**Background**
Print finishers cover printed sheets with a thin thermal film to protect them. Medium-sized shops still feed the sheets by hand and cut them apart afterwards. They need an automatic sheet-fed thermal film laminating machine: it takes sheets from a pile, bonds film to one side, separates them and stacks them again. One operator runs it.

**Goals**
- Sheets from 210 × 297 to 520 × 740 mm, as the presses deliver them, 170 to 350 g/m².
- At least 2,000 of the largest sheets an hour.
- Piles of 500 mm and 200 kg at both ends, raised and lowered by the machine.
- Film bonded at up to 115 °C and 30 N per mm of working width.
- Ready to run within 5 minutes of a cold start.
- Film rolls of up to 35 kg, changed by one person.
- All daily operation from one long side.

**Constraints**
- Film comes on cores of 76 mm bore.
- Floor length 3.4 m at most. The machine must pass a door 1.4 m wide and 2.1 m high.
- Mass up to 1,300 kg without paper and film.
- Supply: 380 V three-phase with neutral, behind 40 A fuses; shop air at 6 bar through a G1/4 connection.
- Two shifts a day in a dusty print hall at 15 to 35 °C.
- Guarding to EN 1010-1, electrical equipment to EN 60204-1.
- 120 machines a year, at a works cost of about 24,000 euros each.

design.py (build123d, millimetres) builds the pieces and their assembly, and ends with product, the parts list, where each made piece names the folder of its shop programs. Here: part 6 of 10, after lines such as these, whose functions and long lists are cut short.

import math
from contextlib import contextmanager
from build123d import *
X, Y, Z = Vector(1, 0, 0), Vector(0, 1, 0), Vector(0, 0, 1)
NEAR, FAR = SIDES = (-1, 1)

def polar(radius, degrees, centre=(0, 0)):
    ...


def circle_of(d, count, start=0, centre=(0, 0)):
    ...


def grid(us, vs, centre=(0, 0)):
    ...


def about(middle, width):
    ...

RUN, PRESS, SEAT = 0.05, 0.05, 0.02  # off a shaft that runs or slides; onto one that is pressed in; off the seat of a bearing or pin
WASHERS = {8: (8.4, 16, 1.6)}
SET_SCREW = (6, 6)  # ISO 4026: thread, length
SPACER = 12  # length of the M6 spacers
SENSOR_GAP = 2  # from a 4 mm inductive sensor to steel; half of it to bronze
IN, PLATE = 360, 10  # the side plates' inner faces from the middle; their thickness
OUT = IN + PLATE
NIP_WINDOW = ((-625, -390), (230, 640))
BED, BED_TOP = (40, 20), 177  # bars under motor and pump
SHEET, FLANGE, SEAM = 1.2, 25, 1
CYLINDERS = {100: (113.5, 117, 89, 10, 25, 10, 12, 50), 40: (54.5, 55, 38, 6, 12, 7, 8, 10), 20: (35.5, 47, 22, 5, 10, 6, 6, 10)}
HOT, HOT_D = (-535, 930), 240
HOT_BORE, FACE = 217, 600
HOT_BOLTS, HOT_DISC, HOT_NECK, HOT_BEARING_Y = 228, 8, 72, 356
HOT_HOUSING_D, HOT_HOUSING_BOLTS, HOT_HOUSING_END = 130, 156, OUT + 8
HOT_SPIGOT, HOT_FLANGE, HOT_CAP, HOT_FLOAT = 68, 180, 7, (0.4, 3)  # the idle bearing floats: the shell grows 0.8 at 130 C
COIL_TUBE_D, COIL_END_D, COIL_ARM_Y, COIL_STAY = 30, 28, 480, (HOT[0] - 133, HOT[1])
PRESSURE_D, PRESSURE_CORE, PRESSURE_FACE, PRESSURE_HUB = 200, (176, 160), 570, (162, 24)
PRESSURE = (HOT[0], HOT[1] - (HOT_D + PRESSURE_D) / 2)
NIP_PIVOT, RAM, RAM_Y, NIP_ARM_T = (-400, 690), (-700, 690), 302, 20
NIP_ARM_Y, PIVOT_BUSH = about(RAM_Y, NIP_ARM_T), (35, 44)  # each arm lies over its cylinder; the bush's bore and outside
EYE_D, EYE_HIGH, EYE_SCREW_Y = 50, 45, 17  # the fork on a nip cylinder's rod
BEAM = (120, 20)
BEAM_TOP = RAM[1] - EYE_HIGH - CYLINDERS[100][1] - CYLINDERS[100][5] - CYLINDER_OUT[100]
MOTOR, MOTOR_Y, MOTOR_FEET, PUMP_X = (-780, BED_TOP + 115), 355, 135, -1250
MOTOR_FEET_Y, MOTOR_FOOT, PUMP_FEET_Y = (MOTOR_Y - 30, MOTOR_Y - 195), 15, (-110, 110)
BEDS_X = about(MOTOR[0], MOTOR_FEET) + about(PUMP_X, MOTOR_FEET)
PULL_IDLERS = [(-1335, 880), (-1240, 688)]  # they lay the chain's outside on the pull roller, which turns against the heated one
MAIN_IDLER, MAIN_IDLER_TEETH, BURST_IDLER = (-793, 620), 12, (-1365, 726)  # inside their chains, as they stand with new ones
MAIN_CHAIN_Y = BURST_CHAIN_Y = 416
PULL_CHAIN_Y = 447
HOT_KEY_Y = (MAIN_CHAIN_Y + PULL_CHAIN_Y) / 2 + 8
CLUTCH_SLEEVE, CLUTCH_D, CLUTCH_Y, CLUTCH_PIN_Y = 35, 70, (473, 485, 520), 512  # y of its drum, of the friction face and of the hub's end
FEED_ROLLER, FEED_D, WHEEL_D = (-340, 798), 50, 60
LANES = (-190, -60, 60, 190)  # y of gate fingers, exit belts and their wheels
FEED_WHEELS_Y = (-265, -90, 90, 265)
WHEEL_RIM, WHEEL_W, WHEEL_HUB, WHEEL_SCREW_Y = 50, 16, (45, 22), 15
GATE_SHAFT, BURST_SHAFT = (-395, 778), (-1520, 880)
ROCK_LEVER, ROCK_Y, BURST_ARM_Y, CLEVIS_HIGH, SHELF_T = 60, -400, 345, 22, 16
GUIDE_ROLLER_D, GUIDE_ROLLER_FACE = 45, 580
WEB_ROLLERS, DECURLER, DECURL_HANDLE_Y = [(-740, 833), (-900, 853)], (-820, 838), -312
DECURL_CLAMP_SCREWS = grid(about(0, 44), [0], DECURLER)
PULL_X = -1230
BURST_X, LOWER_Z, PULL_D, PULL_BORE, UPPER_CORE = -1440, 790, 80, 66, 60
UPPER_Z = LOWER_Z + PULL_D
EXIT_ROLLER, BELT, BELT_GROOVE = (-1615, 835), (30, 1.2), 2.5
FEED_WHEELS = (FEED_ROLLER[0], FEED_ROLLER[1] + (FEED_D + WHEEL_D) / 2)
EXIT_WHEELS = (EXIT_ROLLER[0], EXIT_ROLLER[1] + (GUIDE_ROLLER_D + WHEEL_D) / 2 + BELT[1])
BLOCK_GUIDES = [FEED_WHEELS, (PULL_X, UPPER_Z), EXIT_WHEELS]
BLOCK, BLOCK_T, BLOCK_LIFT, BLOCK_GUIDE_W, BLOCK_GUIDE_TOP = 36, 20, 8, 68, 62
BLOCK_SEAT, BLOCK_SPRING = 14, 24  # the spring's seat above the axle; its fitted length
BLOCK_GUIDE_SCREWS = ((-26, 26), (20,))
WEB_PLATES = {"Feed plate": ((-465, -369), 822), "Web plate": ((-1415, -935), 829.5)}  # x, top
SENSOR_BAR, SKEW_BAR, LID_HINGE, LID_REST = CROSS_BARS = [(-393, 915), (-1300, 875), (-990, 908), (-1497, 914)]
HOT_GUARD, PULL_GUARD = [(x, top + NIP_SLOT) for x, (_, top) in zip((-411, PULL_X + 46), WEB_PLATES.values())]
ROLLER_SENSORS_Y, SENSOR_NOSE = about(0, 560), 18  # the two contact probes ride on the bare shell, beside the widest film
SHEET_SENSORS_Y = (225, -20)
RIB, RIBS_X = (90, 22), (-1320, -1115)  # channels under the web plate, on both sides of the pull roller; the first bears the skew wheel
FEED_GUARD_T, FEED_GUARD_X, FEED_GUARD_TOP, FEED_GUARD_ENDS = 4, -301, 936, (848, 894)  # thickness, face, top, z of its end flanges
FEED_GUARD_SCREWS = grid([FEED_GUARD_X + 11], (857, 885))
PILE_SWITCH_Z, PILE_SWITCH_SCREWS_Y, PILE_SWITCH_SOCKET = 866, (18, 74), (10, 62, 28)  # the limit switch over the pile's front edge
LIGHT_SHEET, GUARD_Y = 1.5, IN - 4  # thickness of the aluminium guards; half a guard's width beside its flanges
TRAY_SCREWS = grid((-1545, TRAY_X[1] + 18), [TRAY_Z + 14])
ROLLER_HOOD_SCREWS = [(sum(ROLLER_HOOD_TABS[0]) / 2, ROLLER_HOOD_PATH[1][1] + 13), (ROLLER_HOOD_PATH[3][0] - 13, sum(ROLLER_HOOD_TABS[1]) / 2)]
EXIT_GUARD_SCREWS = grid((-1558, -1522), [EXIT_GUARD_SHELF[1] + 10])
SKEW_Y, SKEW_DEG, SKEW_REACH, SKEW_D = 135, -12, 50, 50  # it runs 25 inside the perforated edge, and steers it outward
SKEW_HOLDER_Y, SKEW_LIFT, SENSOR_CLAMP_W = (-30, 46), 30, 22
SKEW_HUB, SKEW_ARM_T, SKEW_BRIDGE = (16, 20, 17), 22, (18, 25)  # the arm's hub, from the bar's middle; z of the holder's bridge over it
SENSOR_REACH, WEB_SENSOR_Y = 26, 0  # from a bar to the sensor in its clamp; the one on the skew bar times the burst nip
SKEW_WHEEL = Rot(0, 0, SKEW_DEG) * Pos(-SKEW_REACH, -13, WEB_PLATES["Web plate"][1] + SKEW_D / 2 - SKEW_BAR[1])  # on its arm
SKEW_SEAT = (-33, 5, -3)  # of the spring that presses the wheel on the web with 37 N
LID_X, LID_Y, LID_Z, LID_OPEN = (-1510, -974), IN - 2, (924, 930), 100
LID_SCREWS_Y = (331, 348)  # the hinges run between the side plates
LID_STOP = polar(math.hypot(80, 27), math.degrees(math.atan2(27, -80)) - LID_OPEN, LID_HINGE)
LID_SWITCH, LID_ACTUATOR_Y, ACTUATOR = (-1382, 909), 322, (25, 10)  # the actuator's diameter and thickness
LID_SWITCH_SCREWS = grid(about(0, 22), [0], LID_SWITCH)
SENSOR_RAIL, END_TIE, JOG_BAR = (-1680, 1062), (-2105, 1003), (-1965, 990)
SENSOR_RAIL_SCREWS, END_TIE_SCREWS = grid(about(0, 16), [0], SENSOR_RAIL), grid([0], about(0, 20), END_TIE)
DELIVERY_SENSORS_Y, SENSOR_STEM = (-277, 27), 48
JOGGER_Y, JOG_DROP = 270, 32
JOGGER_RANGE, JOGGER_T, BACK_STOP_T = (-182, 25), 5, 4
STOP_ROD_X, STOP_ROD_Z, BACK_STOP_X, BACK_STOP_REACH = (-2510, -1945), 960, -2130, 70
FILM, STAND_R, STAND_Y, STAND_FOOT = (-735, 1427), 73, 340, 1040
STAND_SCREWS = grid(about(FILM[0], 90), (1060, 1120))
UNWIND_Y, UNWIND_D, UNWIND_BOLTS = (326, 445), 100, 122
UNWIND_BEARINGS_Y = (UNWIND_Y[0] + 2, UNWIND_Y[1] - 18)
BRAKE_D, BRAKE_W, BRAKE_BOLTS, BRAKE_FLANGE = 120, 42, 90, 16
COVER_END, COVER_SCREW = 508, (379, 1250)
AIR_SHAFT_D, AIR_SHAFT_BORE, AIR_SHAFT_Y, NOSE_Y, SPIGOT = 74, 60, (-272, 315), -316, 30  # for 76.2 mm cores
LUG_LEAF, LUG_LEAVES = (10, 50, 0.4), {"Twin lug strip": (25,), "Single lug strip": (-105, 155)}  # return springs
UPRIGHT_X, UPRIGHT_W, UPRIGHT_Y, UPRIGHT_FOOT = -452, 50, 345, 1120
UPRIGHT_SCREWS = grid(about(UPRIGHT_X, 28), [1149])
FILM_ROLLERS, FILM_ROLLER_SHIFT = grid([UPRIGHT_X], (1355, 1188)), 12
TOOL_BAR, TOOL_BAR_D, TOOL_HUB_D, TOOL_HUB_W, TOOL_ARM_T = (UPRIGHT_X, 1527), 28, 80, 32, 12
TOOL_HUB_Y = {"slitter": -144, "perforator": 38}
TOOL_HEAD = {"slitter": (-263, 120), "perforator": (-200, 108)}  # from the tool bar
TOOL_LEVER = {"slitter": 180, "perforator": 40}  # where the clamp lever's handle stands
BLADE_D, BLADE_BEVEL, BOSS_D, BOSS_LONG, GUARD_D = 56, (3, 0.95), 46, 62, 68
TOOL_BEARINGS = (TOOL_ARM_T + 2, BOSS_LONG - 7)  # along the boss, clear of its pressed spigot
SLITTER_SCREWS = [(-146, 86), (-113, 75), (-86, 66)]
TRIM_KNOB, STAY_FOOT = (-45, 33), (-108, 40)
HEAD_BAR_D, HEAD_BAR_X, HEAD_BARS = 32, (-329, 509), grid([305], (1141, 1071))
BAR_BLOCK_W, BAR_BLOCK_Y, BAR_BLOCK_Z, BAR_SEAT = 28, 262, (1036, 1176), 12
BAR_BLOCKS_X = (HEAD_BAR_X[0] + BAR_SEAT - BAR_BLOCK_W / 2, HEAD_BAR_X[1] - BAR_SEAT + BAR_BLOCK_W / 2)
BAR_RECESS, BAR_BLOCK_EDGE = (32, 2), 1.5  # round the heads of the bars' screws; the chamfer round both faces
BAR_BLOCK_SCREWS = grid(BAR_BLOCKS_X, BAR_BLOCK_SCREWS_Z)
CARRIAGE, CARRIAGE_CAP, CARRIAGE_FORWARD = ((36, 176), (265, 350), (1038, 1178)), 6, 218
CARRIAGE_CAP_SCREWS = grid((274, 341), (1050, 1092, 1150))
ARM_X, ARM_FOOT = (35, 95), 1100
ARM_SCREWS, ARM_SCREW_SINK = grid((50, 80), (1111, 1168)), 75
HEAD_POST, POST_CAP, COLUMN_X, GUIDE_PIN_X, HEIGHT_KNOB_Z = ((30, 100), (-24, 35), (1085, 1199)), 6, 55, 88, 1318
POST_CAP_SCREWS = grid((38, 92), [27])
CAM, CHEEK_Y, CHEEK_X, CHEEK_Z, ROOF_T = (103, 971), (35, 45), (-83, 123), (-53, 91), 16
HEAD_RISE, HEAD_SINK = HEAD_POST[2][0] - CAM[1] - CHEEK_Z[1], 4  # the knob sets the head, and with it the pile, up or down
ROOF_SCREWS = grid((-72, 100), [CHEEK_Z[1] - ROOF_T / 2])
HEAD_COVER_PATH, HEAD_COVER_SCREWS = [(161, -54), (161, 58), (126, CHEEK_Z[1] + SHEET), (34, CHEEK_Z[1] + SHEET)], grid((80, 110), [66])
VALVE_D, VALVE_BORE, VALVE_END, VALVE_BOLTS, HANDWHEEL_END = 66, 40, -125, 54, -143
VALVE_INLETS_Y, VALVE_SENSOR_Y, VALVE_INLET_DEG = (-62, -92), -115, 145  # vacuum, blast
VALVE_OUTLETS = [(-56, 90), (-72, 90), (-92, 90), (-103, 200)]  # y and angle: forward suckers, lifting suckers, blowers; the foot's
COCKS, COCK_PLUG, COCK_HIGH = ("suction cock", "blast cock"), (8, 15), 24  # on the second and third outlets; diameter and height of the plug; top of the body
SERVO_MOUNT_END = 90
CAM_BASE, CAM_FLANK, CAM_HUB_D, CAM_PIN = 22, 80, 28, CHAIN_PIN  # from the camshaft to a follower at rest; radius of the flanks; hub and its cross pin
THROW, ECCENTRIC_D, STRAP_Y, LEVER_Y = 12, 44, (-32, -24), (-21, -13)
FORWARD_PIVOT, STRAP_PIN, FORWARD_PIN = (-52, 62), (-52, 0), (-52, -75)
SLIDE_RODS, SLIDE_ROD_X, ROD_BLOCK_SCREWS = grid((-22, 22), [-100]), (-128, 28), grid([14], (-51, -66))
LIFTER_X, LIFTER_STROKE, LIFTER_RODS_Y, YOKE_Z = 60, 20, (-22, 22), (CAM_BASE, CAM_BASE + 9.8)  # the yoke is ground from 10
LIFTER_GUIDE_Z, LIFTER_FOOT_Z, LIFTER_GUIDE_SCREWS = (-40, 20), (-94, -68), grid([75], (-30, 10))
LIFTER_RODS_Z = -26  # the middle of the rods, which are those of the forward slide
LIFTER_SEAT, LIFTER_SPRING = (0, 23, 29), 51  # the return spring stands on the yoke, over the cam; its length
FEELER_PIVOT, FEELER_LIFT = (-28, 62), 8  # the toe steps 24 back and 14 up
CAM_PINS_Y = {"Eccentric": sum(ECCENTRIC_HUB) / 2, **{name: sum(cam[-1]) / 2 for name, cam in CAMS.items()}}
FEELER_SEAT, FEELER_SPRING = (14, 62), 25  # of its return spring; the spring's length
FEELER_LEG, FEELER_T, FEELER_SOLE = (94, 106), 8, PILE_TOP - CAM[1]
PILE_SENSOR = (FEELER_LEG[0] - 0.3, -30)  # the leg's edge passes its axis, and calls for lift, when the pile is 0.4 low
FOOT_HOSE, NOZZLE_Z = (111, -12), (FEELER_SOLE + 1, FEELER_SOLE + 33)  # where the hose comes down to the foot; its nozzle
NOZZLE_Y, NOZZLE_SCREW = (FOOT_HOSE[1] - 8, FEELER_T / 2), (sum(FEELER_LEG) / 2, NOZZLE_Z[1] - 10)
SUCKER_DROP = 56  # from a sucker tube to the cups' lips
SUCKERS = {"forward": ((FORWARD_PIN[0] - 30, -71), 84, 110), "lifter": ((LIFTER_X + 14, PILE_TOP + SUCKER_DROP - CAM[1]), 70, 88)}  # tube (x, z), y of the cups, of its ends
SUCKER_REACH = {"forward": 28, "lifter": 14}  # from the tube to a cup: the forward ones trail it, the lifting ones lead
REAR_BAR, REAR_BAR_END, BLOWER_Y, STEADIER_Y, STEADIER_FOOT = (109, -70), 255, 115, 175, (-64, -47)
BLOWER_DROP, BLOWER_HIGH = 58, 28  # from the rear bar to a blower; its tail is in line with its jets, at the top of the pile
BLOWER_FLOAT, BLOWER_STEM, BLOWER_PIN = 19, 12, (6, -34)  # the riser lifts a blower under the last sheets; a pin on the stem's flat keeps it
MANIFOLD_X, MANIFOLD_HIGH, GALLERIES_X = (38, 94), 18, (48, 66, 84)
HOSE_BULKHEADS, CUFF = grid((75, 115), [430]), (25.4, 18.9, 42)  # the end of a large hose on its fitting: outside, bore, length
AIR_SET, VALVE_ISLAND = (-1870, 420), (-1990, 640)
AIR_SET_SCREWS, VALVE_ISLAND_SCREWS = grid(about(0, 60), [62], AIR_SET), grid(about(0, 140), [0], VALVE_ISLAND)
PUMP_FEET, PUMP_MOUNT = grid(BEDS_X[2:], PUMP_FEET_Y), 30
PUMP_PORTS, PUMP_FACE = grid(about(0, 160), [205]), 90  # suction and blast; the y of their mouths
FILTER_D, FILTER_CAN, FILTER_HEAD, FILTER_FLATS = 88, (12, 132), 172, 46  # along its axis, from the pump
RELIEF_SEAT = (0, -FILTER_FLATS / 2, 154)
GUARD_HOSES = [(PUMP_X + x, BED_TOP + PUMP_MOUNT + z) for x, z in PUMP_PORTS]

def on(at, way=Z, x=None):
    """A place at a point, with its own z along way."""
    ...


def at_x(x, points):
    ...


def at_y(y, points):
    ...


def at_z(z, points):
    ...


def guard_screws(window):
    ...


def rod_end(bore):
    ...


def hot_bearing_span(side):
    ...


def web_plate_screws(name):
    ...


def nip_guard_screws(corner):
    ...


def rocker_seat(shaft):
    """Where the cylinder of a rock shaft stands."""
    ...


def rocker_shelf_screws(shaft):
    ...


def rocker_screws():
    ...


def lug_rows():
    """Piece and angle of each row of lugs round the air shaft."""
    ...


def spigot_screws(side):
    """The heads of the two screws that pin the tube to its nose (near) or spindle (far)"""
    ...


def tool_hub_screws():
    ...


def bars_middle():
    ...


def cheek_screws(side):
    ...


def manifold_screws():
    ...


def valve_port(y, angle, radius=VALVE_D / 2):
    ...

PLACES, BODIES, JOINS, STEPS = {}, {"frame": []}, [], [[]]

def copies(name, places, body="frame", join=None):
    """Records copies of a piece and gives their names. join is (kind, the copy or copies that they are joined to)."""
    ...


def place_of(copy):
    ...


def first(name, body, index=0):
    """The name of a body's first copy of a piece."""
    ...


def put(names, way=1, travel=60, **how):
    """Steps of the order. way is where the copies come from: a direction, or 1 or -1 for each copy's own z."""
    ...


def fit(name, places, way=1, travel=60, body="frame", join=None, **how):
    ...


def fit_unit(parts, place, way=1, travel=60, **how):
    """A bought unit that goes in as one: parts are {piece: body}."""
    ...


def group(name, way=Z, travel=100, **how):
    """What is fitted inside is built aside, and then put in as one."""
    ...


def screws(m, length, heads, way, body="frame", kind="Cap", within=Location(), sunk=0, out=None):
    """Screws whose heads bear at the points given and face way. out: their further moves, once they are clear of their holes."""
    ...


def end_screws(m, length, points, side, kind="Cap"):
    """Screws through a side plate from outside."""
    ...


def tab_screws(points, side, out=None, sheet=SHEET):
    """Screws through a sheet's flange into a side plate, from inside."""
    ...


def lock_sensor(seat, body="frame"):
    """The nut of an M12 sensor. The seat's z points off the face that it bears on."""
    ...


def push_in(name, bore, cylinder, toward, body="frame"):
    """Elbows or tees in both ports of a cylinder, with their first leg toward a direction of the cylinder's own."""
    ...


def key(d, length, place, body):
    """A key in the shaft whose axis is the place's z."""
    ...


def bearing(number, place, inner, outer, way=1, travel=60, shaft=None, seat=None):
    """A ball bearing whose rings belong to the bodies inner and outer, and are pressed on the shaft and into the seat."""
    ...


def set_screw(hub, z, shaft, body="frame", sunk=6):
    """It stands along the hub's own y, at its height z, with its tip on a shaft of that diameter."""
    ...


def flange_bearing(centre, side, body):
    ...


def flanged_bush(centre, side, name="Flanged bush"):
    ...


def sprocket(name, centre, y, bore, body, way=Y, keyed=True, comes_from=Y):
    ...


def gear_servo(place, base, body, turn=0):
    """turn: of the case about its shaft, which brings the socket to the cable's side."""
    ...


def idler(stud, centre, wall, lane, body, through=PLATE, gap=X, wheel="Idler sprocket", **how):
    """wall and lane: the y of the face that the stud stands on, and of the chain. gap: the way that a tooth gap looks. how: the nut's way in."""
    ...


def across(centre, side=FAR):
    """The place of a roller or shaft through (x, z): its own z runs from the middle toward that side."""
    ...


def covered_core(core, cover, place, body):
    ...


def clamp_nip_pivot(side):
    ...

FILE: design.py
def fit_nip():
    shoulder = (MOTOR[0], MOTOR_Y, MOTOR[1])
    put(copies("Main motor", Pos(shoulder)) + copies("Main motor shaft", on(shoulder, Y), "main motor"), -Y, 100)
    for x, rise in zip(BEDS_X, (240, 200)):  # over the motor's cable gland; under the cylinder beam
        screws(12, 30, at_z(BED_TOP + MOTOR_FOOT, grid([x], MOTOR_FEET_Y)), Z, out=[Z * rise, Y * -800])
    with group("pressure roller", path=[Y * -PLATE, Z * 600]):
        core = covered_core("Pressure core", "Pressure cover", across(PRESSURE), "pressure roller")
        hubs = [fit("Pressure hub", across(PRESSURE, side) * Pos(0, 0, PRESSURE_FACE / 2), body="pressure roller", join=("press", core)) for side in SIDES]
        fit("Pressure axle", across(PRESSURE), travel=700, body="nip arms")
        for side, hub in zip(SIDES, hubs):
            bearing("6208", across(PRESSURE, side) * Pos(0, 0, PRESSURE_FACE / 2 - 18), "nip arms", "pressure roller", seat=hub)
        for side in SIDES:
            y = side * sum(NIP_ARM_Y) / 2
            fit("Axle spacer", across(PRESSURE, side) * Pos(0, 0, (PRESSURE_FACE / 2 + NIP_ARM_Y[0]) / 2), body="nip arms")
            arm = fit("Nip arm", Pos(NIP_PIVOT[0], y, NIP_PIVOT[1]), Y * side, 90, "nip arms")
            fit("Pivot bush", on((NIP_PIVOT[0], y, NIP_PIVOT[1]), Y * side), travel=90, body="nip arms", join=("press", arm))
            fit("Axle washer", across(PRESSURE, side) * Pos(0, 0, NIP_ARM_Y[1]), body="nip arms")
            screws(12, 30, [(0, 0, NIP_ARM_Y[1] + 8)], Z, "nip arms", within=across(PRESSURE, side))
            if side == NEAR:
                fit("Nip pivot", across(NIP_PIVOT), travel=90)
    clamp_nip_pivot(FAR)
    bolts = about(0, CYLINDERS[100][2])
    for side, word in zip(SIDES, ("near", "far")):
        place = Pos(RAM[0], side * RAM_Y, BEAM_TOP)
        with group(f"{word} ram", -X, 150):
            fit_unit({"Nip cylinder": "frame", "Nip piston rod": "nip"}, place)
            push_in("Air tee 8" if side == NEAR else "Air elbow 8", 100, place, -Y)
            fit("Ram eye", place * Pos(0, 0, rod_end(100)), body="nip")
        screws(10, 25, at_z(10 - BEAM[1], zip(bolts, bolts)), -Z, within=place, sunk=10, out=[X * 60, Y * -800])
    fit("Ram bar", across(RAM), -Y, 700, "nip")
    for side in SIDES:
        set_screw(across(RAM, NEAR), side * RAM_Y - EYE_SCREW_Y, 20 - RUN, "nip", sunk=10)
    with group("heated roller", -Y, 200):
        fit("Coil tube", across(HOT))
        fit("Induction coil", across(HOT), -Y, 800)
        set_screw(across(HOT), 270, COIL_TUBE_D, sunk=10)
        fit("Heated shell", across(HOT), travel=800, body="heated roller")
        for side, name in zip(SIDES, ("Idle journal", "Drive journal")):
            with group(name.lower(), Y * side, 220):
                disc = fit("Heated roller disc", across(HOT, side) * Pos(0, 0, FACE / 2), body="heated roller", join=("press", "Heated shell-1"))
                for piece in (name, "Roller shroud"):
                    fit(piece, across(HOT, side), body="heated roller", join=("weld", disc))
            screws(6, 25, at_z(FACE / 2 + HOT_DISC, circle_of(HOT_BOLTS, 8)), Z, "heated roller", within=across(HOT, side))
    hang_heated_roller(FAR)


def hang_heated_roller(side):
    axis, (shoulder, clip), journal = across(HOT, side), hot_bearing_span(side), ["Idle journal-1" if side == NEAR else "Drive journal-1"]
    fit("Heated roller housing", axis, travel=150)
    bearing("6212", axis * Pos(0, 0, shoulder), "heated roller", "frame", travel=150, shaft=journal)
    fit("Circlip 60", axis * Pos(0, 0, clip), travel=150, body="heated roller", join=("snap", journal))
    if side == NEAR:
        fit("Wave spring", axis * Pos(0, 0, clip), travel=150)
    cap = Pos(0, 0, HOT_HOUSING_END) if side == FAR else on((0, 0, HOT_HOUSING_END + HOT_CAP), -Z)
    fit("Bearing cap", axis * cap, Y * side, 150)
    screws(10, 25, at_z(HOT_HOUSING_END + HOT_CAP, circle_of(HOT_HOUSING_BOLTS, 4, 45)), Z, within=axis)


def fit_main_drive():
    pull, burst = (PULL_X, LOWER_Z), (BURST_X, LOWER_Z)
    sprocket("Motor sprocket", MOTOR, MAIN_CHAIN_Y, 35, "main motor", -Y, keyed=False)
    key(55, 63, across(HOT) * Pos(0, 0, HOT_KEY_Y), "heated roller")
    sprocket("Heated roller sprocket", HOT, MAIN_CHAIN_Y, 55, "heated roller", keyed=False)
    sprocket("Pull drive sprocket", HOT, PULL_CHAIN_Y, 55, "heated roller", keyed=False)
    with group("slip clutch", Y, 130):
        fit("Slip clutch", across(pull), body="pull roller")
        for name, y in (("Clutch sprocket", PULL_CHAIN_Y), ("Burst drive sprocket", BURST_CHAIN_Y)):
            sprocket(name, pull, y, CLUTCH_SLEEVE, "pull roller", keyed=False, comes_from=-Y)
    fit("Dowel 6x32", Pos(PULL_X, CLUTCH_PIN_Y, LOWER_Z - 16), body="pull roller", join=("press", "Clutch stub-1"))
    sprocket("Roller sprocket", burst, BURST_CHAIN_Y, 20, "burst roller")
    idler("Pull idler stud", PULL_IDLERS[1], OUT, PULL_CHAIN_Y, "pull idler 2")
    idler("Drive idler stud", MAIN_IDLER, OUT, MAIN_CHAIN_Y, "main idler", wheel="Main idler sprocket", path=[Y * -17, X * -150, Y * -900])
    idler("Drive idler stud", BURST_IDLER, OUT, BURST_CHAIN_Y, "burst idler")
    for name, (x, z), y in (("Main chain", MOTOR, MAIN_CHAIN_Y), ("Pull chain", HOT, PULL_CHAIN_Y), ("Burst chain", pull, BURST_CHAIN_Y)):
        fit(name, Pos(x, y, z), in_place="wound")


def stay_coil():
    for side in SIDES:
        fit("Coil stay", across(COIL_STAY, side) * Pos(0, 0, (OUT + COIL_ARM_Y) / 2))
        screws(10, 25, at_y(side * IN, [COIL_STAY]), Y * -side)
        fit("Coil arm", across(HOT) * Pos(0, 0, side * (COIL_ARM_Y + 6) - 6), Y * side)
        screws(10, 25, at_y(side * (COIL_ARM_Y + 12), [COIL_STAY]), Y * side)
        set_screw(across(HOT), side * (COIL_ARM_Y + 6), COIL_END_D - 2, sunk=10)
    fit("Cable bush", across(HOT) * Pos(0, 0, COIL_ARM_Y + 13), travel=20, join=("press", "Coil tube-1"))


def guide_roller(centre, body, axle, shift=0, name="Guide roller"):
    """A free roller on its fixed axle."""
    fit(axle, across(centre))
    roller = fit(name, across(centre) * Pos(0, 0, shift), travel=700, body=body)
    for side in SIDES:
        bearing("6804", across(centre, side) * Pos(0, 0, GUIDE_ROLLER_FACE / 2 - 7 + side * shift), "frame", body, travel=100, seat=roller)


def lower_roller(name, x):
    body, place = name.lower(), across((x, LOWER_Z))
    tube = covered_core(name, "Burst roller cover", place, body) if x == BURST_X else fit(name, place, body=body)
    for side, stub in zip(SIDES, ("Idle stub", "Drive stub" if x == BURST_X else "Clutch stub")):
        fit(stub, across((x, LOWER_Z), side), body=body, join=("press", tube))


def upper_roller(x, body, carrier):
    core = covered_core("Upper roller core", "Upper roller cover", across((x, UPPER_Z)), body)
    axle = fit("Upper roller axle", across((x, UPPER_Z)), travel=700, body=carrier)
    for side in SIDES:
        bearing("6804", across((x, UPPER_Z), side) * Pos(0, 0, FACE / 2 - 7), carrier, body, travel=80, seat=core)
    return axle


def block_places(centre):
    """The pull nip's far block stands off the wall, to give its knob room."""
    return [Pos(centre[0], side * (IN - BLOCK_T / 2) - BLOCK_T * (side == FAR and centre[0] == PULL_X), centre[1]) for side in SIDES]


def wheel_axle(centre, lanes, body, carrier):
    with group(body, Z, 40):
        fit("Wheel axle", across(centre), body=body)
        for k, y in enumerate(lanes):
            with group(f"{body} {k + 1}", Y, 700):
                covered_core("Feed wheel", "Wheel tyre", across(centre) * Pos(0, 0, y), body)
            set_screw(across(centre), y + WHEEL_SCREW_Y, 25 - RUN, body, sunk=10)
        for side, place in zip(SIDES, block_places(centre)):
            fit("Bearing block", place, Y * side, body=carrier)


def block_guides(centre, screw):
    for side, place in zip(SIDES, block_places(centre)):
        fit("Block spring", place * Pos(0, 0, BLOCK_SEAT))
        fit("Washer M8", place * Pos(0, 0, BLOCK_SEAT + BLOCK_SPRING))
        fit("Block guide", place, travel=70)
        if screw == "Pressure knob":
            fit("Notch cover", place * Pos(0, 0, BLOCK_GUIDE_TOP))
            fit("Lock nut", place * Pos(0, 0, BLOCK_GUIDE_TOP + SHEET))
        fit(screw, place * Pos(0, 0, BLOCK_SEAT + BLOCK_SPRING + WASHERS[8][2] + 30 * screw.startswith("Cap")), travel=80)
    end_screws(6, 45 if screw == "Pressure knob" else 25, grid(*BLOCK_GUIDE_SCREWS, centre), FAR)


def clamp_sensor(sensor, place):
    """A sensor on a cross bar. It looks against the clamp's own y."""
    fit("Sensor clamp", place, -Y, 680)
    set_screw(place, 0, 20 - RUN)
    fit(sensor, place * on((SENSOR_REACH, -SENSOR_NOSE, 0), Y), travel=40)
    lock_sensor(place * on((SENSOR_REACH, 8, 0), Y))


def screw_feed_plate(side):
    tab_screws(web_plate_screws("Feed plate"), side, [Z * -10, X * -115, Z * -290, Y * -800])


def fit_feed_guard():
    with group("feed guard", Z, 400):
        fit("Feed guard", Pos())
        fit("Pile switch", Pos(FEED_GUARD_X, 0, PILE_SWITCH_Z), X)
        screws(5, 10, at_x(FEED_GUARD_X - FEED_GUARD_T, grid(PILE_SWITCH_SCREWS_Y, [PILE_SWITCH_Z])), -X, kind="Button")
    for side in SIDES:
        screws(5, 16, at_y(side * (IN - FEED_GUARD_T), FEED_GUARD_SCREWS), Y * -side, kind="Button")


def fit_web_path():
    for centre in (GATE_SHAFT, BURST_SHAFT, DECURLER):
        flanged_bush(centre, FAR)
    gear_servo(on((FEED_ROLLER[0], OUT, FEED_ROLLER[1]), -Y), "frame", "feed roller")
    with group("gate", -Y):
        shaft = fit("Rock shaft", across(GATE_SHAFT), body="gate shaft")
        for y in LANES:
            fit("Gate finger", Pos(GATE_SHAFT[0], y, GATE_SHAFT[1]), Y, 600, "gate shaft", ("weld", shaft))
    fit("Feed plate", Pos(), path=[Z * 9, X * 9, Z * 8, X * 13, Z * 12, X * 13, Z * 15, X * 10, Z * 8, X * 400])
    screw_feed_plate(FAR)
    fit("Feed roller", across(FEED_ROLLER), -Y, body="feed roller")
    set_screw(across(FEED_ROLLER), OUT - 27, 16, "feed roller")
    fit("Nip guard", Pos(*at_y(0, [HOT_GUARD])), travel=400)
    tab_screws(nip_guard_screws(HOT_GUARD), FAR, [X * 600])
    with group("sensor bar", X, 200):
        fit("Cross bar", across(SENSOR_BAR))
        for sensor, y, turn in (("Roller sensor", ROLLER_SENSORS_Y[1], -90), *[("Optical sensor", y, 0) for y in SHEET_SENSORS_Y], ("Roller sensor", ROLLER_SENSORS_Y[0], -90)):
            clamp_sensor(sensor, on((SENSOR_BAR[0], y, SENSOR_BAR[1]), -Y) * Rot(0, 0, turn))
    wheel_axle(FEED_WHEELS, FEED_WHEELS_Y, "feed wheels", "feed nip")
    block_guides(FEED_WHEELS, "Cap screw M12x30")
    for name, x in (("Pull roller", PULL_X), ("Burst roller", BURST_X)):
        with group(name.lower(), -Y, 170):
            lower_roller(name, x)
        flange_bearing((x, LOWER_Z), FAR, name.lower())
    with group("exit roller", Z):
        guide_roller(EXIT_ROLLER, "exit roller", "Web roller axle")
    fit("Exit belt", [Pos(BURST_X, y, LOWER_Z) for y in LANES], in_place="wound")
    with group("web plate", path=[Z * 8, X * -30, Z * 15, X * -25, Z * 25, X * -25, Z * 200]):
        plate = fit("Web plate", Pos())
        fit("Web plate rib", [Pos(x, 0, WEB_PLATES["Web plate"][1] - SHEET) for x in RIBS_X], -Z, join=("weld", plate))
    for k, centre in enumerate(WEB_ROLLERS):
        with group(f"web roller {k + 1}", -Y):
            guide_roller(centre, f"web roller {k + 1}", "Web roller axle")
    fit("Decurl bar", across(DECURLER), -Y, body="decurler")
    fit("Decurl handle", Pos(DECURLER[0], DECURL_HANDLE_Y, DECURLER[1] + 20), body="decurler")
    fit("Decurl clamp", Pos(DECURLER[0], -IN, DECURLER[1]), -Y)
    fit("Clamp lever", on((DECURLER[0], 14 - IN, DECURLER[1] + (25 - RUN) / 2), Z, -X))
    fit("Pull nip guard", Pos(*at_y(0, [PULL_GUARD])), travel=200)
    tab_screws(web_plate_screws("Web plate") + nip_guard_screws(PULL_GUARD), FAR)
    idler("Pull idler stud", PULL_IDLERS[0], OUT, PULL_CHAIN_Y, "pull idler 1")
    with group("upper pull roller", Z):
        axle = upper_roller(PULL_X, "upper pull roller", "pull nip")
        for side, place in zip(SIDES, block_places((PULL_X, UPPER_Z))):
            fit("Bearing block", place, Y * side, body="pull nip", join=("press", axle))
    fit("Guide spacer", Pos(PULL_X, IN - BLOCK_T / 2, UPPER_Z))
    block_guides((PULL_X, UPPER_Z), "Pressure knob")
    with group("upper burst roller", -Y):
        axle = upper_roller(BURST_X, "upper burst roller", "burst rocker")
        for side in SIDES:
            place = Pos(BURST_SHAFT[0], side * BURST_ARM_Y, BURST_SHAFT[1])
            arm = fit("Burst arm", place, Y * side, 80, "burst rocker", ("press", axle))
            if side == NEAR:
                fit("Rock shaft", across(BURST_SHAFT), travel=100, body="burst rocker")
            fit("Dowel 6x32", place * Pos(0, 0, -16), body="burst rocker", join=("press", arm))
    wheel_axle(EXIT_WHEELS, LANES, "exit wheels", "exit nip")
    block_guides(EXIT_WHEELS, "Thumb screw")
    holder = Pos(SKEW_BAR[0], SKEW_Y, SKEW_BAR[1])
    with group("skew bar", -Y, 800):
        fit("Cross bar", across(SKEW_BAR))
        clamp_sensor("Optical sensor", on(*at_y(WEB_SENSOR_Y, [SKEW_BAR]), Y, -X))
        with group("skew wheel", Y, 280):
            fit("Skew arm", holder, body="skew arm")
            fit("Skew wheel", holder * SKEW_WHEEL * on((0, -6.2, 0), -Y), body="skew wheel")
            fit("Shoulder screw", holder * SKEW_WHEEL * on((0, 0, 0), -Y), body="skew arm")
            fit("Block spring", holder * Pos(SKEW_SEAT), body="skew holder")
            fit("Skew holder", holder, body="skew holder")
        fit("Star knob", holder * Pos(0, (SKEW_HUB[1] + SKEW_HOLDER_Y[1]) / 2, (20 - RUN) / 2), body="skew holder")
    fit("Cross bar", across(LID_REST), -Y)
    fit("Lid switch", Pos(*at_y(IN, [LID_SWITCH])), Z)
    screws(5, 25, at_y(IN - 17, LID_SWITCH_SCREWS), -Y)
    with group("lid", Z, 300):
        fit("Lid", Pos(), body="lid")
        fit("Lid hinge", [Pos(LID_HINGE[0], side * sum(LID_SCREWS_Y) / 2, LID_HINGE[1]) for side in SIDES], -Z, body="lid")
        screws(5, 16, [(LID_HINGE[0] - 22, side * y, LID_Z[1]) for side in SIDES for y in LID_SCREWS_Y], Z, "lid", "Button")
        fit("Cross bar", across(LID_HINGE), travel=720)
        fit("Lid actuator", on((LID_SWITCH[0], LID_ACTUATOR_Y, LID_Z[0]), -Z), body="lid")
        screws(5, 16, [(LID_SWITCH[0], LID_ACTUATOR_Y, LID_Z[1])], Z, "lid", "Button")
    end_screws(8, 25, WEB_ROLLERS + [EXIT_ROLLER] + CROSS_BARS, FAR)
    fit("Dowel 10x90", on((LID_STOP[0], OUT, LID_STOP[1]), -Y), join=("press", "Far side plate-1"))


def close_web_path():
    end_screws(8, 25, WEB_ROLLERS + [EXIT_ROLLER] + CROSS_BARS, NEAR)
    end_screws(6, 25, [p for centre in BLOCK_GUIDES for p in grid(*BLOCK_GUIDE_SCREWS, centre)] + DECURL_CLAMP_SCREWS, NEAR)
    screw_feed_plate(NEAR)
    tab_screws(web_plate_screws("Web plate"), NEAR, [Z * -300, Y * -800])
    tab_screws(nip_guard_screws(PULL_GUARD), NEAR, [Y * 60, X * 210, Z * 400])
    tab_screws(nip_guard_screws(HOT_GUARD), NEAR, [Y * 30, X * 25, Z * 450])
    fit_feed_guard()
    for centre, body in ((FEED_ROLLER, "feed roller"), ((PULL_X, LOWER_Z), "pull roller"), ((BURST_X, LOWER_Z), "burst roller")):
        flange_bearing(centre, NEAR, body)
    flanged_bush(DECURLER, NEAR)
    for (x, z), rocker, rod in ((GATE_SHAFT, "gate shaft", "gate"), (BURST_SHAFT, "burst rocker", "burst nip")):
        seat = Pos(rocker_seat((x, z)))
        flanged_bush((x, z), NEAR)
        lever = fit("Rock lever", Pos(x, ROCK_Y, z), -Y, body=rocker)
        fit("Dowel 6x32", Pos(x, ROCK_Y, z - 16), travel=35, body=rocker, join=("press", lever))
        with group(f"{rod} cylinder", -Z, 30):
            fit("Cylinder shelf", seat)
            cylinder = seat * Rot(0, 0, 180)  # its ports face the feeder
            fit_unit({"Rocker cylinder": "frame", "Rocker piston rod": rod}, cylinder)
            screws(6, 25, at_z(-SHELF_T, rocker_screws()), -Z, within=seat)
            push_in("Air elbow 8", 40, cylinder, Y)
            fork = fit("Clevis", seat * Pos(0, 0, rod_end(40)), body=rod)
        screws(6, 25, at_y(-IN, rocker_shelf_screws((x, z))), Y, out=[Z * -300, X * 170, Y * -200] * (rod == "burst nip"))
        fit("Dowel 8x24", on((x - ROCK_LEVER, ROCK_Y + 12, z), -Y), body=rod, join=("press", fork))


def fit_scrap_tray():
    fit("Scrap tray", Pos(), path=[Z * -150, X * 130, Y * -900])
    for side in SIDES:
        tab_screws(TRAY_SCREWS[:1], side, [Y * -side * 30, Z * 500], LIGHT_SHEET)
        tab_screws(TRAY_SCREWS[1:], side, [Z * -200, Y * -900], LIGHT_SHEET)


def cover_web_path():
    fit("Nip window guard", Pos(0, -OUT - SHEET, 0), -Y)
    screws(5, 10, at_y(-OUT - SHEET, guard_screws(NIP_WINDOW)), -Y, kind="Button")
    fit("Exit guard", Pos(), travel=300)
    for side in SIDES:
        tab_screws(EXIT_GUARD_SCREWS, side)


def fit_roller_hood():
    fit("Roller hood", Pos(), path=[Z * 12, X * -25, Z * 190, X * 50, Z * 165, Y * -900])
    tab_screws(ROLLER_HOOD_SCREWS, NEAR, sheet=LIGHT_SHEET)
    tab_screws(ROLLER_HOOD_SCREWS[:1], FAR, sheet=LIGHT_SHEET)

def fit_delivery():
    x, z = JOG_BAR
    fit("Sensor rail", Pos(SENSOR_RAIL[0], 0, SENSOR_RAIL[1]), -Y)
    for name, drop in (("Sensor stem", 10), ("Optical sensor", SENSOR_STEM + 36)):
        fit(name, [Pos(SENSOR_RAIL[0], y, SENSOR_RAIL[1] - drop) for y in DELIVERY_SENSORS_Y], -Z)
    for y in DELIVERY_SENSORS_Y:
        lock_sensor(on((SENSOR_RAIL[0], y, SENSOR_RAIL[1] - 10 - SENSOR_STEM), -Z))
    fit("End tie", Pos(END_TIE[0], 0, END_TIE[1]), -Y)
    with group("joggers", -Y):
        bar = fit("Jogger bar", Pos(x, 0, z))
        fit("Stop rod clamp", Pos(x, 0, z), Y, 400)
        screws(*SET_SCREW, [(x, 0, z + 16)], Z, kind="Set", sunk=4)
        rod = fit("Stop rod", Pos(0, 0, STOP_ROD_Z), -X)
        screws(*SET_SCREW, [(x, 0, STOP_ROD_Z - 14)], -Z, kind="Set", sunk=4)
        slider = Pos(BACK_STOP_X - BACK_STOP_REACH, 0, STOP_ROD_Z)
        fit("Back stop slider", slider, -X, 350, "back stop")
        fit("Back stop", slider, -Z, body="back stop")
        screws(5, 16, at_z(-18 - BACK_STOP_T, grid([-12], about(0, 30))), -Z, "back stop", "Button", slider)
        fit("Star knob", slider * on((-12, -8, 3), -Y), body="back stop")
        fit("Dowel 6x32", Pos(STOP_ROD_X[0] + 7, 0, STOP_ROD_Z - 16), join=("press", rod))
        bolts = about(0, CYLINDERS[20][2])
        for side, word in zip(SIDES, ("near", "far")):
            seat, setting, jogger = Pos(x, 0, z) * Rot(0, 0, 90 - 90 * side) * Pos(0, JOGGER_Y - rod_end(20), 0), f"{word} jogger setting", f"{word} jogger"
            fit("Jogger slider", seat, Y * side, 180, setting)
            fit("Star knob", seat * Pos(0, -10, 10), body=setting)
            fit_unit({"Jogger cylinder": setting, "Jogger piston rod": jogger}, seat * on((0, 0, -JOG_DROP), Y))
            screws(5, 25, [(u, -15, v - JOG_DROP) for u, v in zip(bolts, bolts)], -Y, setting, within=seat, sunk=5)
            push_in("Air tee 4" if side == NEAR else "Air elbow 4", 20, seat * on((0, 0, -JOG_DROP), Y), -Y, setting)
            fit("Jogger plate", seat * Pos(0, rod_end(20), 0), Y * side, 100, jogger)
            screws(6, 16, [(0, rod_end(20) + JOGGER_T, -JOG_DROP)], Y, jogger, within=seat)
            fit("Dowel 6x32", seat * Pos(0, JOGGER_RANGE[1] + 3, -10), join=("press", bar))
    screw_delivery(FAR)


def screw_delivery(side):
    end_screws(6, 20, SENSOR_RAIL_SCREWS, side, "Countersunk")
    end_screws(8, 25, END_TIE_SCREWS, side)
    end_screws(12, 30, [JOG_BAR], side)


def tool_spindle(tool):
    """The place of a tool's boss: its own z runs from the blade's side of the arm."""
    x, z = [bar + head for bar, head in zip(TOOL_BAR, TOOL_HEAD[tool])]
    side = NEAR if tool == "slitter" else FAR
    return on((x, TOOL_HUB_Y[tool] + TOOL_HUB_W + side * TOOL_ARM_T, z), Y * -side)


def fit_tool(tool, blade):
    hub, spindle, wheel = across(TOOL_BAR) * Pos(0, 0, TOOL_HUB_Y[tool]), tool_spindle(tool), f"{tool} wheel"
    face, body = Pos(TOOL_BAR[0], TOOL_HUB_Y[tool] + TOOL_HUB_W, TOOL_BAR[1]), f"{tool} arm"
    with group(tool, -Y, 450):
        fit("Tool hub", hub, body=tool)
        arm = fit(f"{tool.capitalize()} arm", face, Y, body=body)
        fit("Shoulder screw", [face * on(p, Y) for p in at_y(0, tool_hub_screws())], travel=25, body=tool)
        fit("Clamp lever", hub * on((*polar((TOOL_BAR_D - RUN) / 2, -22), 20), (*polar(1, -22), 0), (*polar(1, 68), 0)) * Rot(0, 0, TOOL_LEVER[tool]), body=tool)
        if tool == "slitter":
            front = face * Pos(0, -TOOL_ARM_T, 0)
            arm = fit("Slitter slide", front, -Y, body=body)
            fit("Slitter stay", front, -Y, body=body)
            screws(8, 25, at_y(-3, SLITTER_SCREWS[:1]), -Y, body, within=front)
            screws(6, 25, at_y(-3, [STAY_FOOT]), -Y, body, within=front)
            screws(8, 20, [front.position + Vector(p) for p in at_y(0, SLITTER_SCREWS[1:])], -Y, body, "Washer")
            fit("Arm knob", face * on((TRIM_KNOB[0], 0, TRIM_KNOB[1]), -Y), body=body)
        boss = fit("Tool boss", spindle, body=body, join=("press", arm))
        for z, way in zip(TOOL_BEARINGS, SIDES):
            bearing("608", spindle * Pos(0, 0, z), wheel, body, way, seat=boss)
        if tool == "slitter":
            fit("Blade guard", spindle, -1, body=body)
            screws(5, 10, at_z(-4, circle_of(40, 2)), -Z, body, "Button", spindle)
        fit("Tool spindle", spindle, -1, 90, wheel)
        screws(5, 10, [(0, 0, BOSS_LONG)], Z, wheel, "Button", spindle)
        fit(blade, spindle * Pos(0, 0, -13), -1, body=wheel)
        fit("Blade clamp", spindle * on((0, 0, -13), -Z), body=wheel)
        screws(6, 16, [(0, 0, -19)], -Z, wheel, within=spindle)


def fit_film_unit():
    axis, body = across(FILM), "air shaft"
    with group("unwind", Z, 150):
        stand = fit("Unwind stand", Pos())
        fit("Cover bar", Pos(FILM[0], 0, COVER_SCREW[1]), Y, join=("weld", stand))
        housing = fit("Unwind housing", axis, -Y, 120)
        screws(8, 25, at_z(UNWIND_Y[0] + 8, circle_of(UNWIND_BOLTS, 4)), -Z, within=axis)
        rings = [bearing("6208", axis * Pos(0, 0, y), body, "frame", way, seat=housing)[0] for y, way in zip(UNWIND_BEARINGS_Y, SIDES)]
        with group(body, -Y, 180):
            tube = fit("Air shaft tube", axis, body=body)
            for k, (name, angle) in enumerate(lug_rows()):
                place = axis * Rot(0, 0, angle)
                with group(f"lug row {k + 1}", path=[place.x_axis.direction * -28, Y * -600]):
                    fit(name, place, body=f"lug row {k + 1}")
                    fit("Lug spring", [place * Pos(0, 0, z) for z in LUG_LEAVES[name]], place.x_axis.direction, body=f"lug row {k + 1}")
            fit("Unwind spindle", axis, body=body, join=("press", tube + rings))
            fit("Bladder", axis, -Y, 600, body)
            fit("Air shaft nose", axis, -Y, 90, body)
            fit("Countersunk screw M6x20", [axis * head for side in SIDES for head in spigot_screws(side)], travel=25, body=body)
            fit("Air valve", axis * on((0, 0, NOSE_Y + 4), -Z), body=body)
        key(20, 25, axis * Pos(0, 0, UNWIND_Y[1] + BRAKE_W / 2), body)
        brake = axis * Pos(0, 0, UNWIND_Y[1])
        fit_unit({"Powder brake": "frame", "Powder brake hub": body}, brake)
        screws(5, 25, at_z(BRAKE_FLANGE, circle_of(BRAKE_BOLTS, 4, 45)), Z, within=brake, sunk=BRAKE_W - BRAKE_FLANGE)
        fit("Shaft washer", brake * Pos(0, 0, BRAKE_W + 2), body=body)
        screws(8, 16, [(0, 0, BRAKE_W + 5)], Z, body, "Button", brake)
    end_screws(12, 30, STAND_SCREWS, FAR)
    with group("film frame", Z, 100):
        fit("Tool bar", across(TOOL_BAR))
        fit_tool("perforator", "Perforating wheel")
        fit_tool("slitter", "Slitter blade")
        for side in SIDES[::-1]:
            fit("Upright", Pos(0, side * (IN + UPRIGHT_Y) / 2, 0), Y * side)
            if side == FAR:
                fit_film_rollers()
            screws(8, 20, at_y(side * IN, [TOOL_BAR] + FILM_ROLLERS), Y * side, kind="Washer")
    for side in SIDES:
        screws(10, 25, at_y(side * UPRIGHT_Y, UPRIGHT_SCREWS), Y * -side)


def fit_film_rollers():
    for k, centre in enumerate(FILM_ROLLERS):
        with group(f"film roller {k + 1}", -Y):
            guide_roller(centre, f"film roller {k + 1}", "Film roller axle", FILM_ROLLER_SHIFT, ("Spreader roller", "Guide roller")[k])
            for side in SIDES * (k == 0):
                collar = across(centre) * Pos(0, 0, FILM_ROLLER_SHIFT + side * (GUIDE_ROLLER_FACE / 2 + 10) - 6) * Rot(0, 0, 225)
                fit("Bar collar", collar, Y * side)
                fit("Star knob", collar * on((0, 10, 6), Y))


def cover_unwind():
    with group("unwind cover", Z, 350):
        fit("Unwind cover back", Pos(), Y, join=("weld", fit("Unwind cover rim", Pos())))
    for side in SIDES:
        screws(6, 16, [(FILM[0] + side * STAND_R, *COVER_SCREW)], X * side)


HEAD = Pos(CAM[0], 0, CAM[1])


def head_axis(centre, y=0, way=Y):
    return HEAD * on((centre[0], y, centre[1]), way)


def fit_suckers(kind, body):
    centre, cup, end = SUCKERS[kind]
    fit(f"{kind.capitalize()} sucker tube", head_axis(centre) * Rot(0, 0, 90 if kind == "lifter" else -90), travel=200, body=body)  # its ports face the cups
    set_screw(head_axis(centre, way=-Y) * Rot(0, 0, 90 * (kind == "forward")), 0, 14 - RUN, body)
    for side in SIDES:
        place = HEAD * Pos(centre[0], side * cup, centre[1]) * Rot(0, 0, 180 * (kind == "forward"))
        sucker = fit(f"{kind.capitalize()} sucker", place, Y * side, 70, body)
        set_screw(head_axis(centre, way=-Y), -side * cup, 14 - RUN, body)
        screws(*SET_SCREW, [(-16 - SUCKER_REACH[kind], 0, 0)], -X, body, "Set", place)
        fit("Suction cup", place * Pos(-SUCKER_REACH[kind], 0, -SUCKER_DROP), -Z, 15, body, ("press", sucker))
        fit("Hose barb", head_axis(centre, side * end, Y * side), travel=10, body=body)


def fit_cam(name):
    cam = fit(name, HEAD, -Y, 180, "camshaft")
    fit("Spring pin", HEAD * Pos(0, CAM_PINS_Y[name], -12), travel=CAM_HUB_D + 2, body="camshaft", join=("press", cam + ["Camshaft-1"]))


def fit_head_lever(name, body, pivot, way):
    with group(body, way, 220):
        fit(name, HEAD, Y, body=body, join=("press", fit("Lever hub", head_axis(pivot), body=body)))
    fit("Dowel 10x90", head_axis(pivot, CHEEK_Y[1], -Y), travel=100, body="head", join=("press", "Servo cheek-1"))


def screw_cheek(side):
    screws(6, 20, at_y(side * CHEEK_Y[1], ROOF_SCREWS + ROD_BLOCK_SCREWS + LIFTER_GUIDE_SCREWS), Y * side, "head", "Countersunk", HEAD)


def fit_head_works():
    """All that lies between the cheeks is built up on the far one."""
    axis = head_axis((0, 0))
    cheek = fit("Servo cheek", HEAD, body="head")
    ring = bearing("6002", axis * Pos(0, 0, CHEEK_Y[1] - 9), "camshaft", "head", seat=cheek)[0]
    shaft = fit("Camshaft", axis, travel=200, body="camshaft", join=("press", ring))
    fit("Servo mount", axis, body="head")
    screws(5, 20, at_y(CHEEK_Y[0], cheek_screws(FAR)), -Y, "head", "Countersunk", HEAD)
    fit("Proximity switch", head_axis(PILE_SENSOR, FEELER_T / 2 + SENSOR_GAP), body="head")
    lock_sensor(head_axis(PILE_SENSOR, CHEEK_Y[0], -Y), "head")
    fit_cam("Lifter cam")
    with group("lifter", -Y, 200):
        yoke, stems = fit("Lifter yoke", HEAD, body="lifter"), grid([LIFTER_X], LIFTER_RODS_Y)
        bars = fit("Slide rod", [HEAD * Pos(p) for p in at_z(LIFTER_RODS_Z, stems)], -Z, body="lifter", join=("press", yoke))
        with group("lifter guide", -Z, 120):
            guide = fit("Lifter guide", HEAD, body="head")
            fit("Linear bush", [HEAD * Pos(p) for p in at_z(LIFTER_GUIDE_Z[1], stems)], body="head", join=("glue", guide))  # with retaining compound
        fit("Lifter foot", HEAD, -Z, body="lifter", join=("press", bars))
    fit_cam("Feeler cam")
    fit_head_lever("Feeler foot", "feeler", FEELER_PIVOT, -Y)
    with group("forward slide", -Y, 100):
        holder = fit("Rod block", HEAD, body="head")
        fit("Slide rod", [HEAD * on(p, -X) for p in at_x(sum(SLIDE_ROD_X) / 2, SLIDE_RODS)], body="head", join=("press", holder))
        fit("Forward slider", HEAD, -X, 130, "forward slider")
    fit_head_lever("Forward lever", "forward lever", FORWARD_PIVOT, Z)
    fit_cam("Eccentric")
    fit("Feeler spring", HEAD * Pos(*at_y(0, [FEELER_SEAT])), body="head")
    fit("Lifter spring", HEAD * Pos(LIFTER_SEAT), body="lifter")
    fit("Head roof", HEAD, body="head")
    screw_cheek(FAR)
    fit("Dowel 8x24", head_axis(FORWARD_PIN, -6, -Y), body="forward slider", join=("press", "Forward slider-1"))
    fit("Dowel 8x24", head_axis(STRAP_PIN, LEVER_Y[1] + 4, -Y), body="forward lever", join=("press", "Forward lever-1"))
    fit("Eccentric strap", HEAD, -Y, 130, "strap")
    fit("Eccentric washer", axis, -Y, 130, "camshaft")
    with group("valve side", -Y, 130):
        cheek = fit("Valve cheek", HEAD, body="head")
        bearing("6002", head_axis((0, 0), 9 - CHEEK_Y[1], -Y), "camshaft", "head", shaft=shaft, seat=cheek)
        fit("Valve body", HEAD, -Y, body="head")
        screws(5, 20, at_y(-CHEEK_Y[0], cheek_screws(NEAR)), Y, "head", "Countersunk", HEAD)
    screw_cheek(NEAR)
    key(15, 28, axis * Pos(0, 0, VALVE_END + 6), "camshaft")
    fit("Valve rotor", axis, -Y, 100, "camshaft")
    fit("Handwheel", axis, -Y, body="camshaft")
    screws(6, 16, [(0, HANDWHEEL_END + 3, 0)], -Y, "camshaft", within=HEAD)
    gear_servo(head_axis((0, 0), SERVO_MOUNT_END, -Y), "head", "camshaft", 180)
    set_screw(axis, SERVO_MOUNT_END - 27, 16, "camshaft", 20)


def dress_head():
    with group("head cover", Z, 160):
        cover = fit("Head cover", HEAD, body="head")
        for side in SIDES:
            fit("Head cover side", HEAD * Pos(0, side * (CHEEK_Y[1] + SHEET / 2), 0), Y * side, body="head", join=("weld", cover))
    top = HEAD * Pos(0, 0, CHEEK_Z[1] + SHEET)
    fit("Manifold", top, body="head")
    screws(5, 25, at_z(MANIFOLD_HIGH - 5, manifold_screws()), Z, "head", within=top, sunk=5)
    barbs = [manifold_barb(k, side) for k in range(3) for side in (NEAR, 0, FAR)] + [HEAD * valve_port(*VALVE_OUTLETS[k]) for k in (0, -1)]
    fit("Hose barb", barbs, travel=8, body="head")
    with group("foot nozzle", -Z):
        fit("Foot nozzle", HEAD, body="feeler")
        fit("Hose barb", HEAD * Pos(*FOOT_HOSE, NOZZLE_Z[1]), travel=8, body="feeler")
    screws(5, 25, at_y(NOZZLE_Y[0], [NOZZLE_SCREW]), -Y, "feeler", within=HEAD)
    for body, port in zip(COCKS, VALVE_OUTLETS[1:]):
        fit_unit({"Cock": "head", "Cock plug": body}, HEAD * Pos(valve_port(*port).position), travel=8)
    fit("Large hose barb", [HEAD * valve_port(y, VALVE_INLET_DEG) for y in VALVE_INLETS_Y], travel=8, body="head")
    fit("Proximity switch", HEAD * valve_port(VALVE_SENSOR_Y, VALVE_INLET_DEG, VALVE_BORE / 2 + SENSOR_GAP / 2), travel=15, body="head")
    lock_sensor(HEAD * valve_port(VALVE_SENSOR_Y, VALVE_INLET_DEG) * Rot(0, 0, 90), "head")
    fit_suckers("forward", "forward slider")
    fit_suckers("lifter", "lifter")
    for side in SIDES:
        screws(5, 10, at_y(side * (CHEEK_Y[1] + SHEET), HEAD_COVER_SCREWS), Y * side, "head", "Button", HEAD)
        fit("Rear bar", head_axis(REAR_BAR, side * CHEEK_Y[1], Y * side), body="head", join=("press", "Valve cheek-1" if side == NEAR else "Servo cheek-1"))
        for name, y in (("Blower holder", BLOWER_Y), ("Steadier arm", STEADIER_Y)):
            place = HEAD * Pos(REAR_BAR[0], side * y, REAR_BAR[1])
            fit(name, place, Y * side, 170, "head")
            fit("Star knob", place * Pos(0, 0, (12 - RUN) / 2), travel=15, body="head")
        pad = place * on((STEADIER_FOOT[0], side * 4, STEADIER_FOOT[1]), Y * side) * Rot(0, 0, 30 * side)
        fit("Steadier pad", pad, body="head")
        screws(5, 16, [(0, 0, 9)], Z, "head", "Button", pad)
        fit_blower(side)
    fit("Head column", Pos(COLUMN_X, 0, CAM[1] + CHEEK_Z[1]), body="head")
    fit("Guide pin", Pos(GUIDE_PIN_X, 0, CAM[1] + CHEEK_Z[1]), body="head", join=("press", "Head roof-1"))


def blower_place(side):
    return HEAD * Pos(REAR_BAR[0] + 4, side * BLOWER_Y, REAR_BAR[1] - BLOWER_DROP)


def fit_blower(side):
    place, body, holder = blower_place(side), "near blower" if side == NEAR else "far blower", first("Blower holder", "head", -1)
    with group(body, -Z):
        for name in ("Blower stem", "Sheet stripper", "Blower"):
            fit(name, place, -Z, body=body)
        screws(5, 25, [(0, 0, -15)], -Z, body, within=place, sunk=BLOWER_HIGH - 15)
    fit("Spring pin", place * on((BLOWER_PIN[0], -side * 12, BLOWER_DROP + BLOWER_PIN[1]), Y * side), travel=30, body="head", join=("press", holder))


def manifold_barb(gallery, side):
    """side 0 is the inlet on top."""
    x, z = GALLERIES_X[gallery], CHEEK_Z[1] + SHEET
    return HEAD * (on((x, side * 22, z + 7), Y * side) if side else Pos(x, 0, z + MANIFOLD_HIGH))


def fit_head():
    (front, rear), (_, back), _ = CARRIAGE
    top, (bar_y, bar_z) = HEAD_POST[2][1], HEAD_BARS[0]
    with group("feeder", Z, 400):
        with group("suction head"):
            fit_head_works()
            dress_head()
        fit("Head arm", Pos(), travel=120, body="carriage")
        fit("Height screw", Pos(COLUMN_X, 0, top), travel=80, body="height knob")
        fit("Post cap", Pos(0, 0, top), travel=170, body="carriage")
        screws(5, 20, at_z(top + POST_CAP, POST_CAP_SCREWS), Z, "carriage", "Countersunk")
        fit("Spacer", Pos(GUIDE_PIN_X, 0, top + POST_CAP + HEAD_SINK), body="head")
        screws(6, 25, [(GUIDE_PIN_X, 0, top + POST_CAP + HEAD_SINK + SPACER)], Z, "head")
        knob = Pos(COLUMN_X, 0, HEIGHT_KNOB_Z) * Rot(0, 0, -90)
        fit("Height knob", knob, body="height knob")
        set_screw(knob, 10, 14, "height knob", sunk=10)
        fit("Carriage", Pos(), Y, body="carriage")
        screws(8, 25, at_y(back - ARM_SCREW_SINK, ARM_SCREWS), Y, "carriage", sunk=ARM_SCREW_SINK)
        for x, side in zip((front, rear), SIDES):
            fit("Carriage cap", Pos(x + side * CARRIAGE_CAP / 2, 0, 0), X * side, body="carriage")
            screws(5, 16, at_x(x + side * CARRIAGE_CAP, CARRIAGE_CAP_SCREWS), X * side, "carriage", "Button")
        fit("Head bar", [on(p, X) for p in at_x(sum(HEAD_BAR_X) / 2, HEAD_BARS)], travel=550)
        fit("Clamp lever", on((ARM_X[1], bar_y, bar_z + (HEAD_BAR_D - RUN) / 2), Z, -X), body="carriage")
        collar = on((front - CARRIAGE_CAP - CARRIAGE_FORWARD - 12, *HEAD_BARS[1]), X)
        fit("Head bar collar", collar, -X, 200)
        set_screw(collar, 6, HEAD_BAR_D - RUN)
        for x, side in zip(BAR_BLOCKS_X, SIDES):
            fit("Bar block", Pos(x, 0, bars_middle()) * Rot(0, 90 - 90 * side, 0), X * side)
            screws(10, 25, at_x(x + side * (BAR_BLOCK_W / 2 - BAR_RECESS[1]), HEAD_BARS), X * side, kind="Countersunk", sunk=BAR_RECESS[1])
    screws(10, 25, at_y(OUT, BAR_BLOCK_SCREWS), Y, kind="Countersunk")


def fit_pump():
    fit("Pump mount", [Pos(p) for p in at_z(BED_TOP, PUMP_FEET)])
    fit("Feeder pump", Pos(PUMP_X, 0, BED_TOP + PUMP_MOUNT))
    screws(8, 16, at_z(BED_TOP + PUMP_MOUNT + 8, PUMP_FEET), Z, kind="Button")
    filters = fit("Pump filter", [on(p, Y) for p in at_y(PUMP_FACE, GUARD_HOSES)], travel=20)
    fit("Relief valve", [place_of(case) * on(RELIEF_SEAT, -Y) for case in filters], travel=20)
    clip_hoses("Pump filter", FILTER_HEAD)  # slack on their tails until the hoses are on


def bulkheads(name, places):
    fittings = fit(name, places)
    fit("Panel nut", [place * on((0, 0, -SHEET), -Z) for place in places])
    return fittings


def clip_hoses(name, shoulder, body="frame"):
    """The clips of large hoses, which are pushed onto a pair of fittings as far as a shoulder."""
    fit("Hose clip", [place * Pos(0, 0, shoulder + CUFF[2] / 2) for place in PLACES[name]], travel=45, body=body, join=("clamp", [f"{name}-1", f"{name}-2"]))


def fit_air():
    for name, (x, z) in (("Air set", AIR_SET), ("Valve island", VALVE_ISLAND)):
        fit(name, Pos(x, -OUT, z), -Y)
    screws(5, 10, at_y(-OUT - 3, AIR_SET_SCREWS), -Y, kind="Button")
    screws(5, 16, at_y(-OUT - 8, VALVE_ISLAND_SCREWS), -Y, kind="Button")
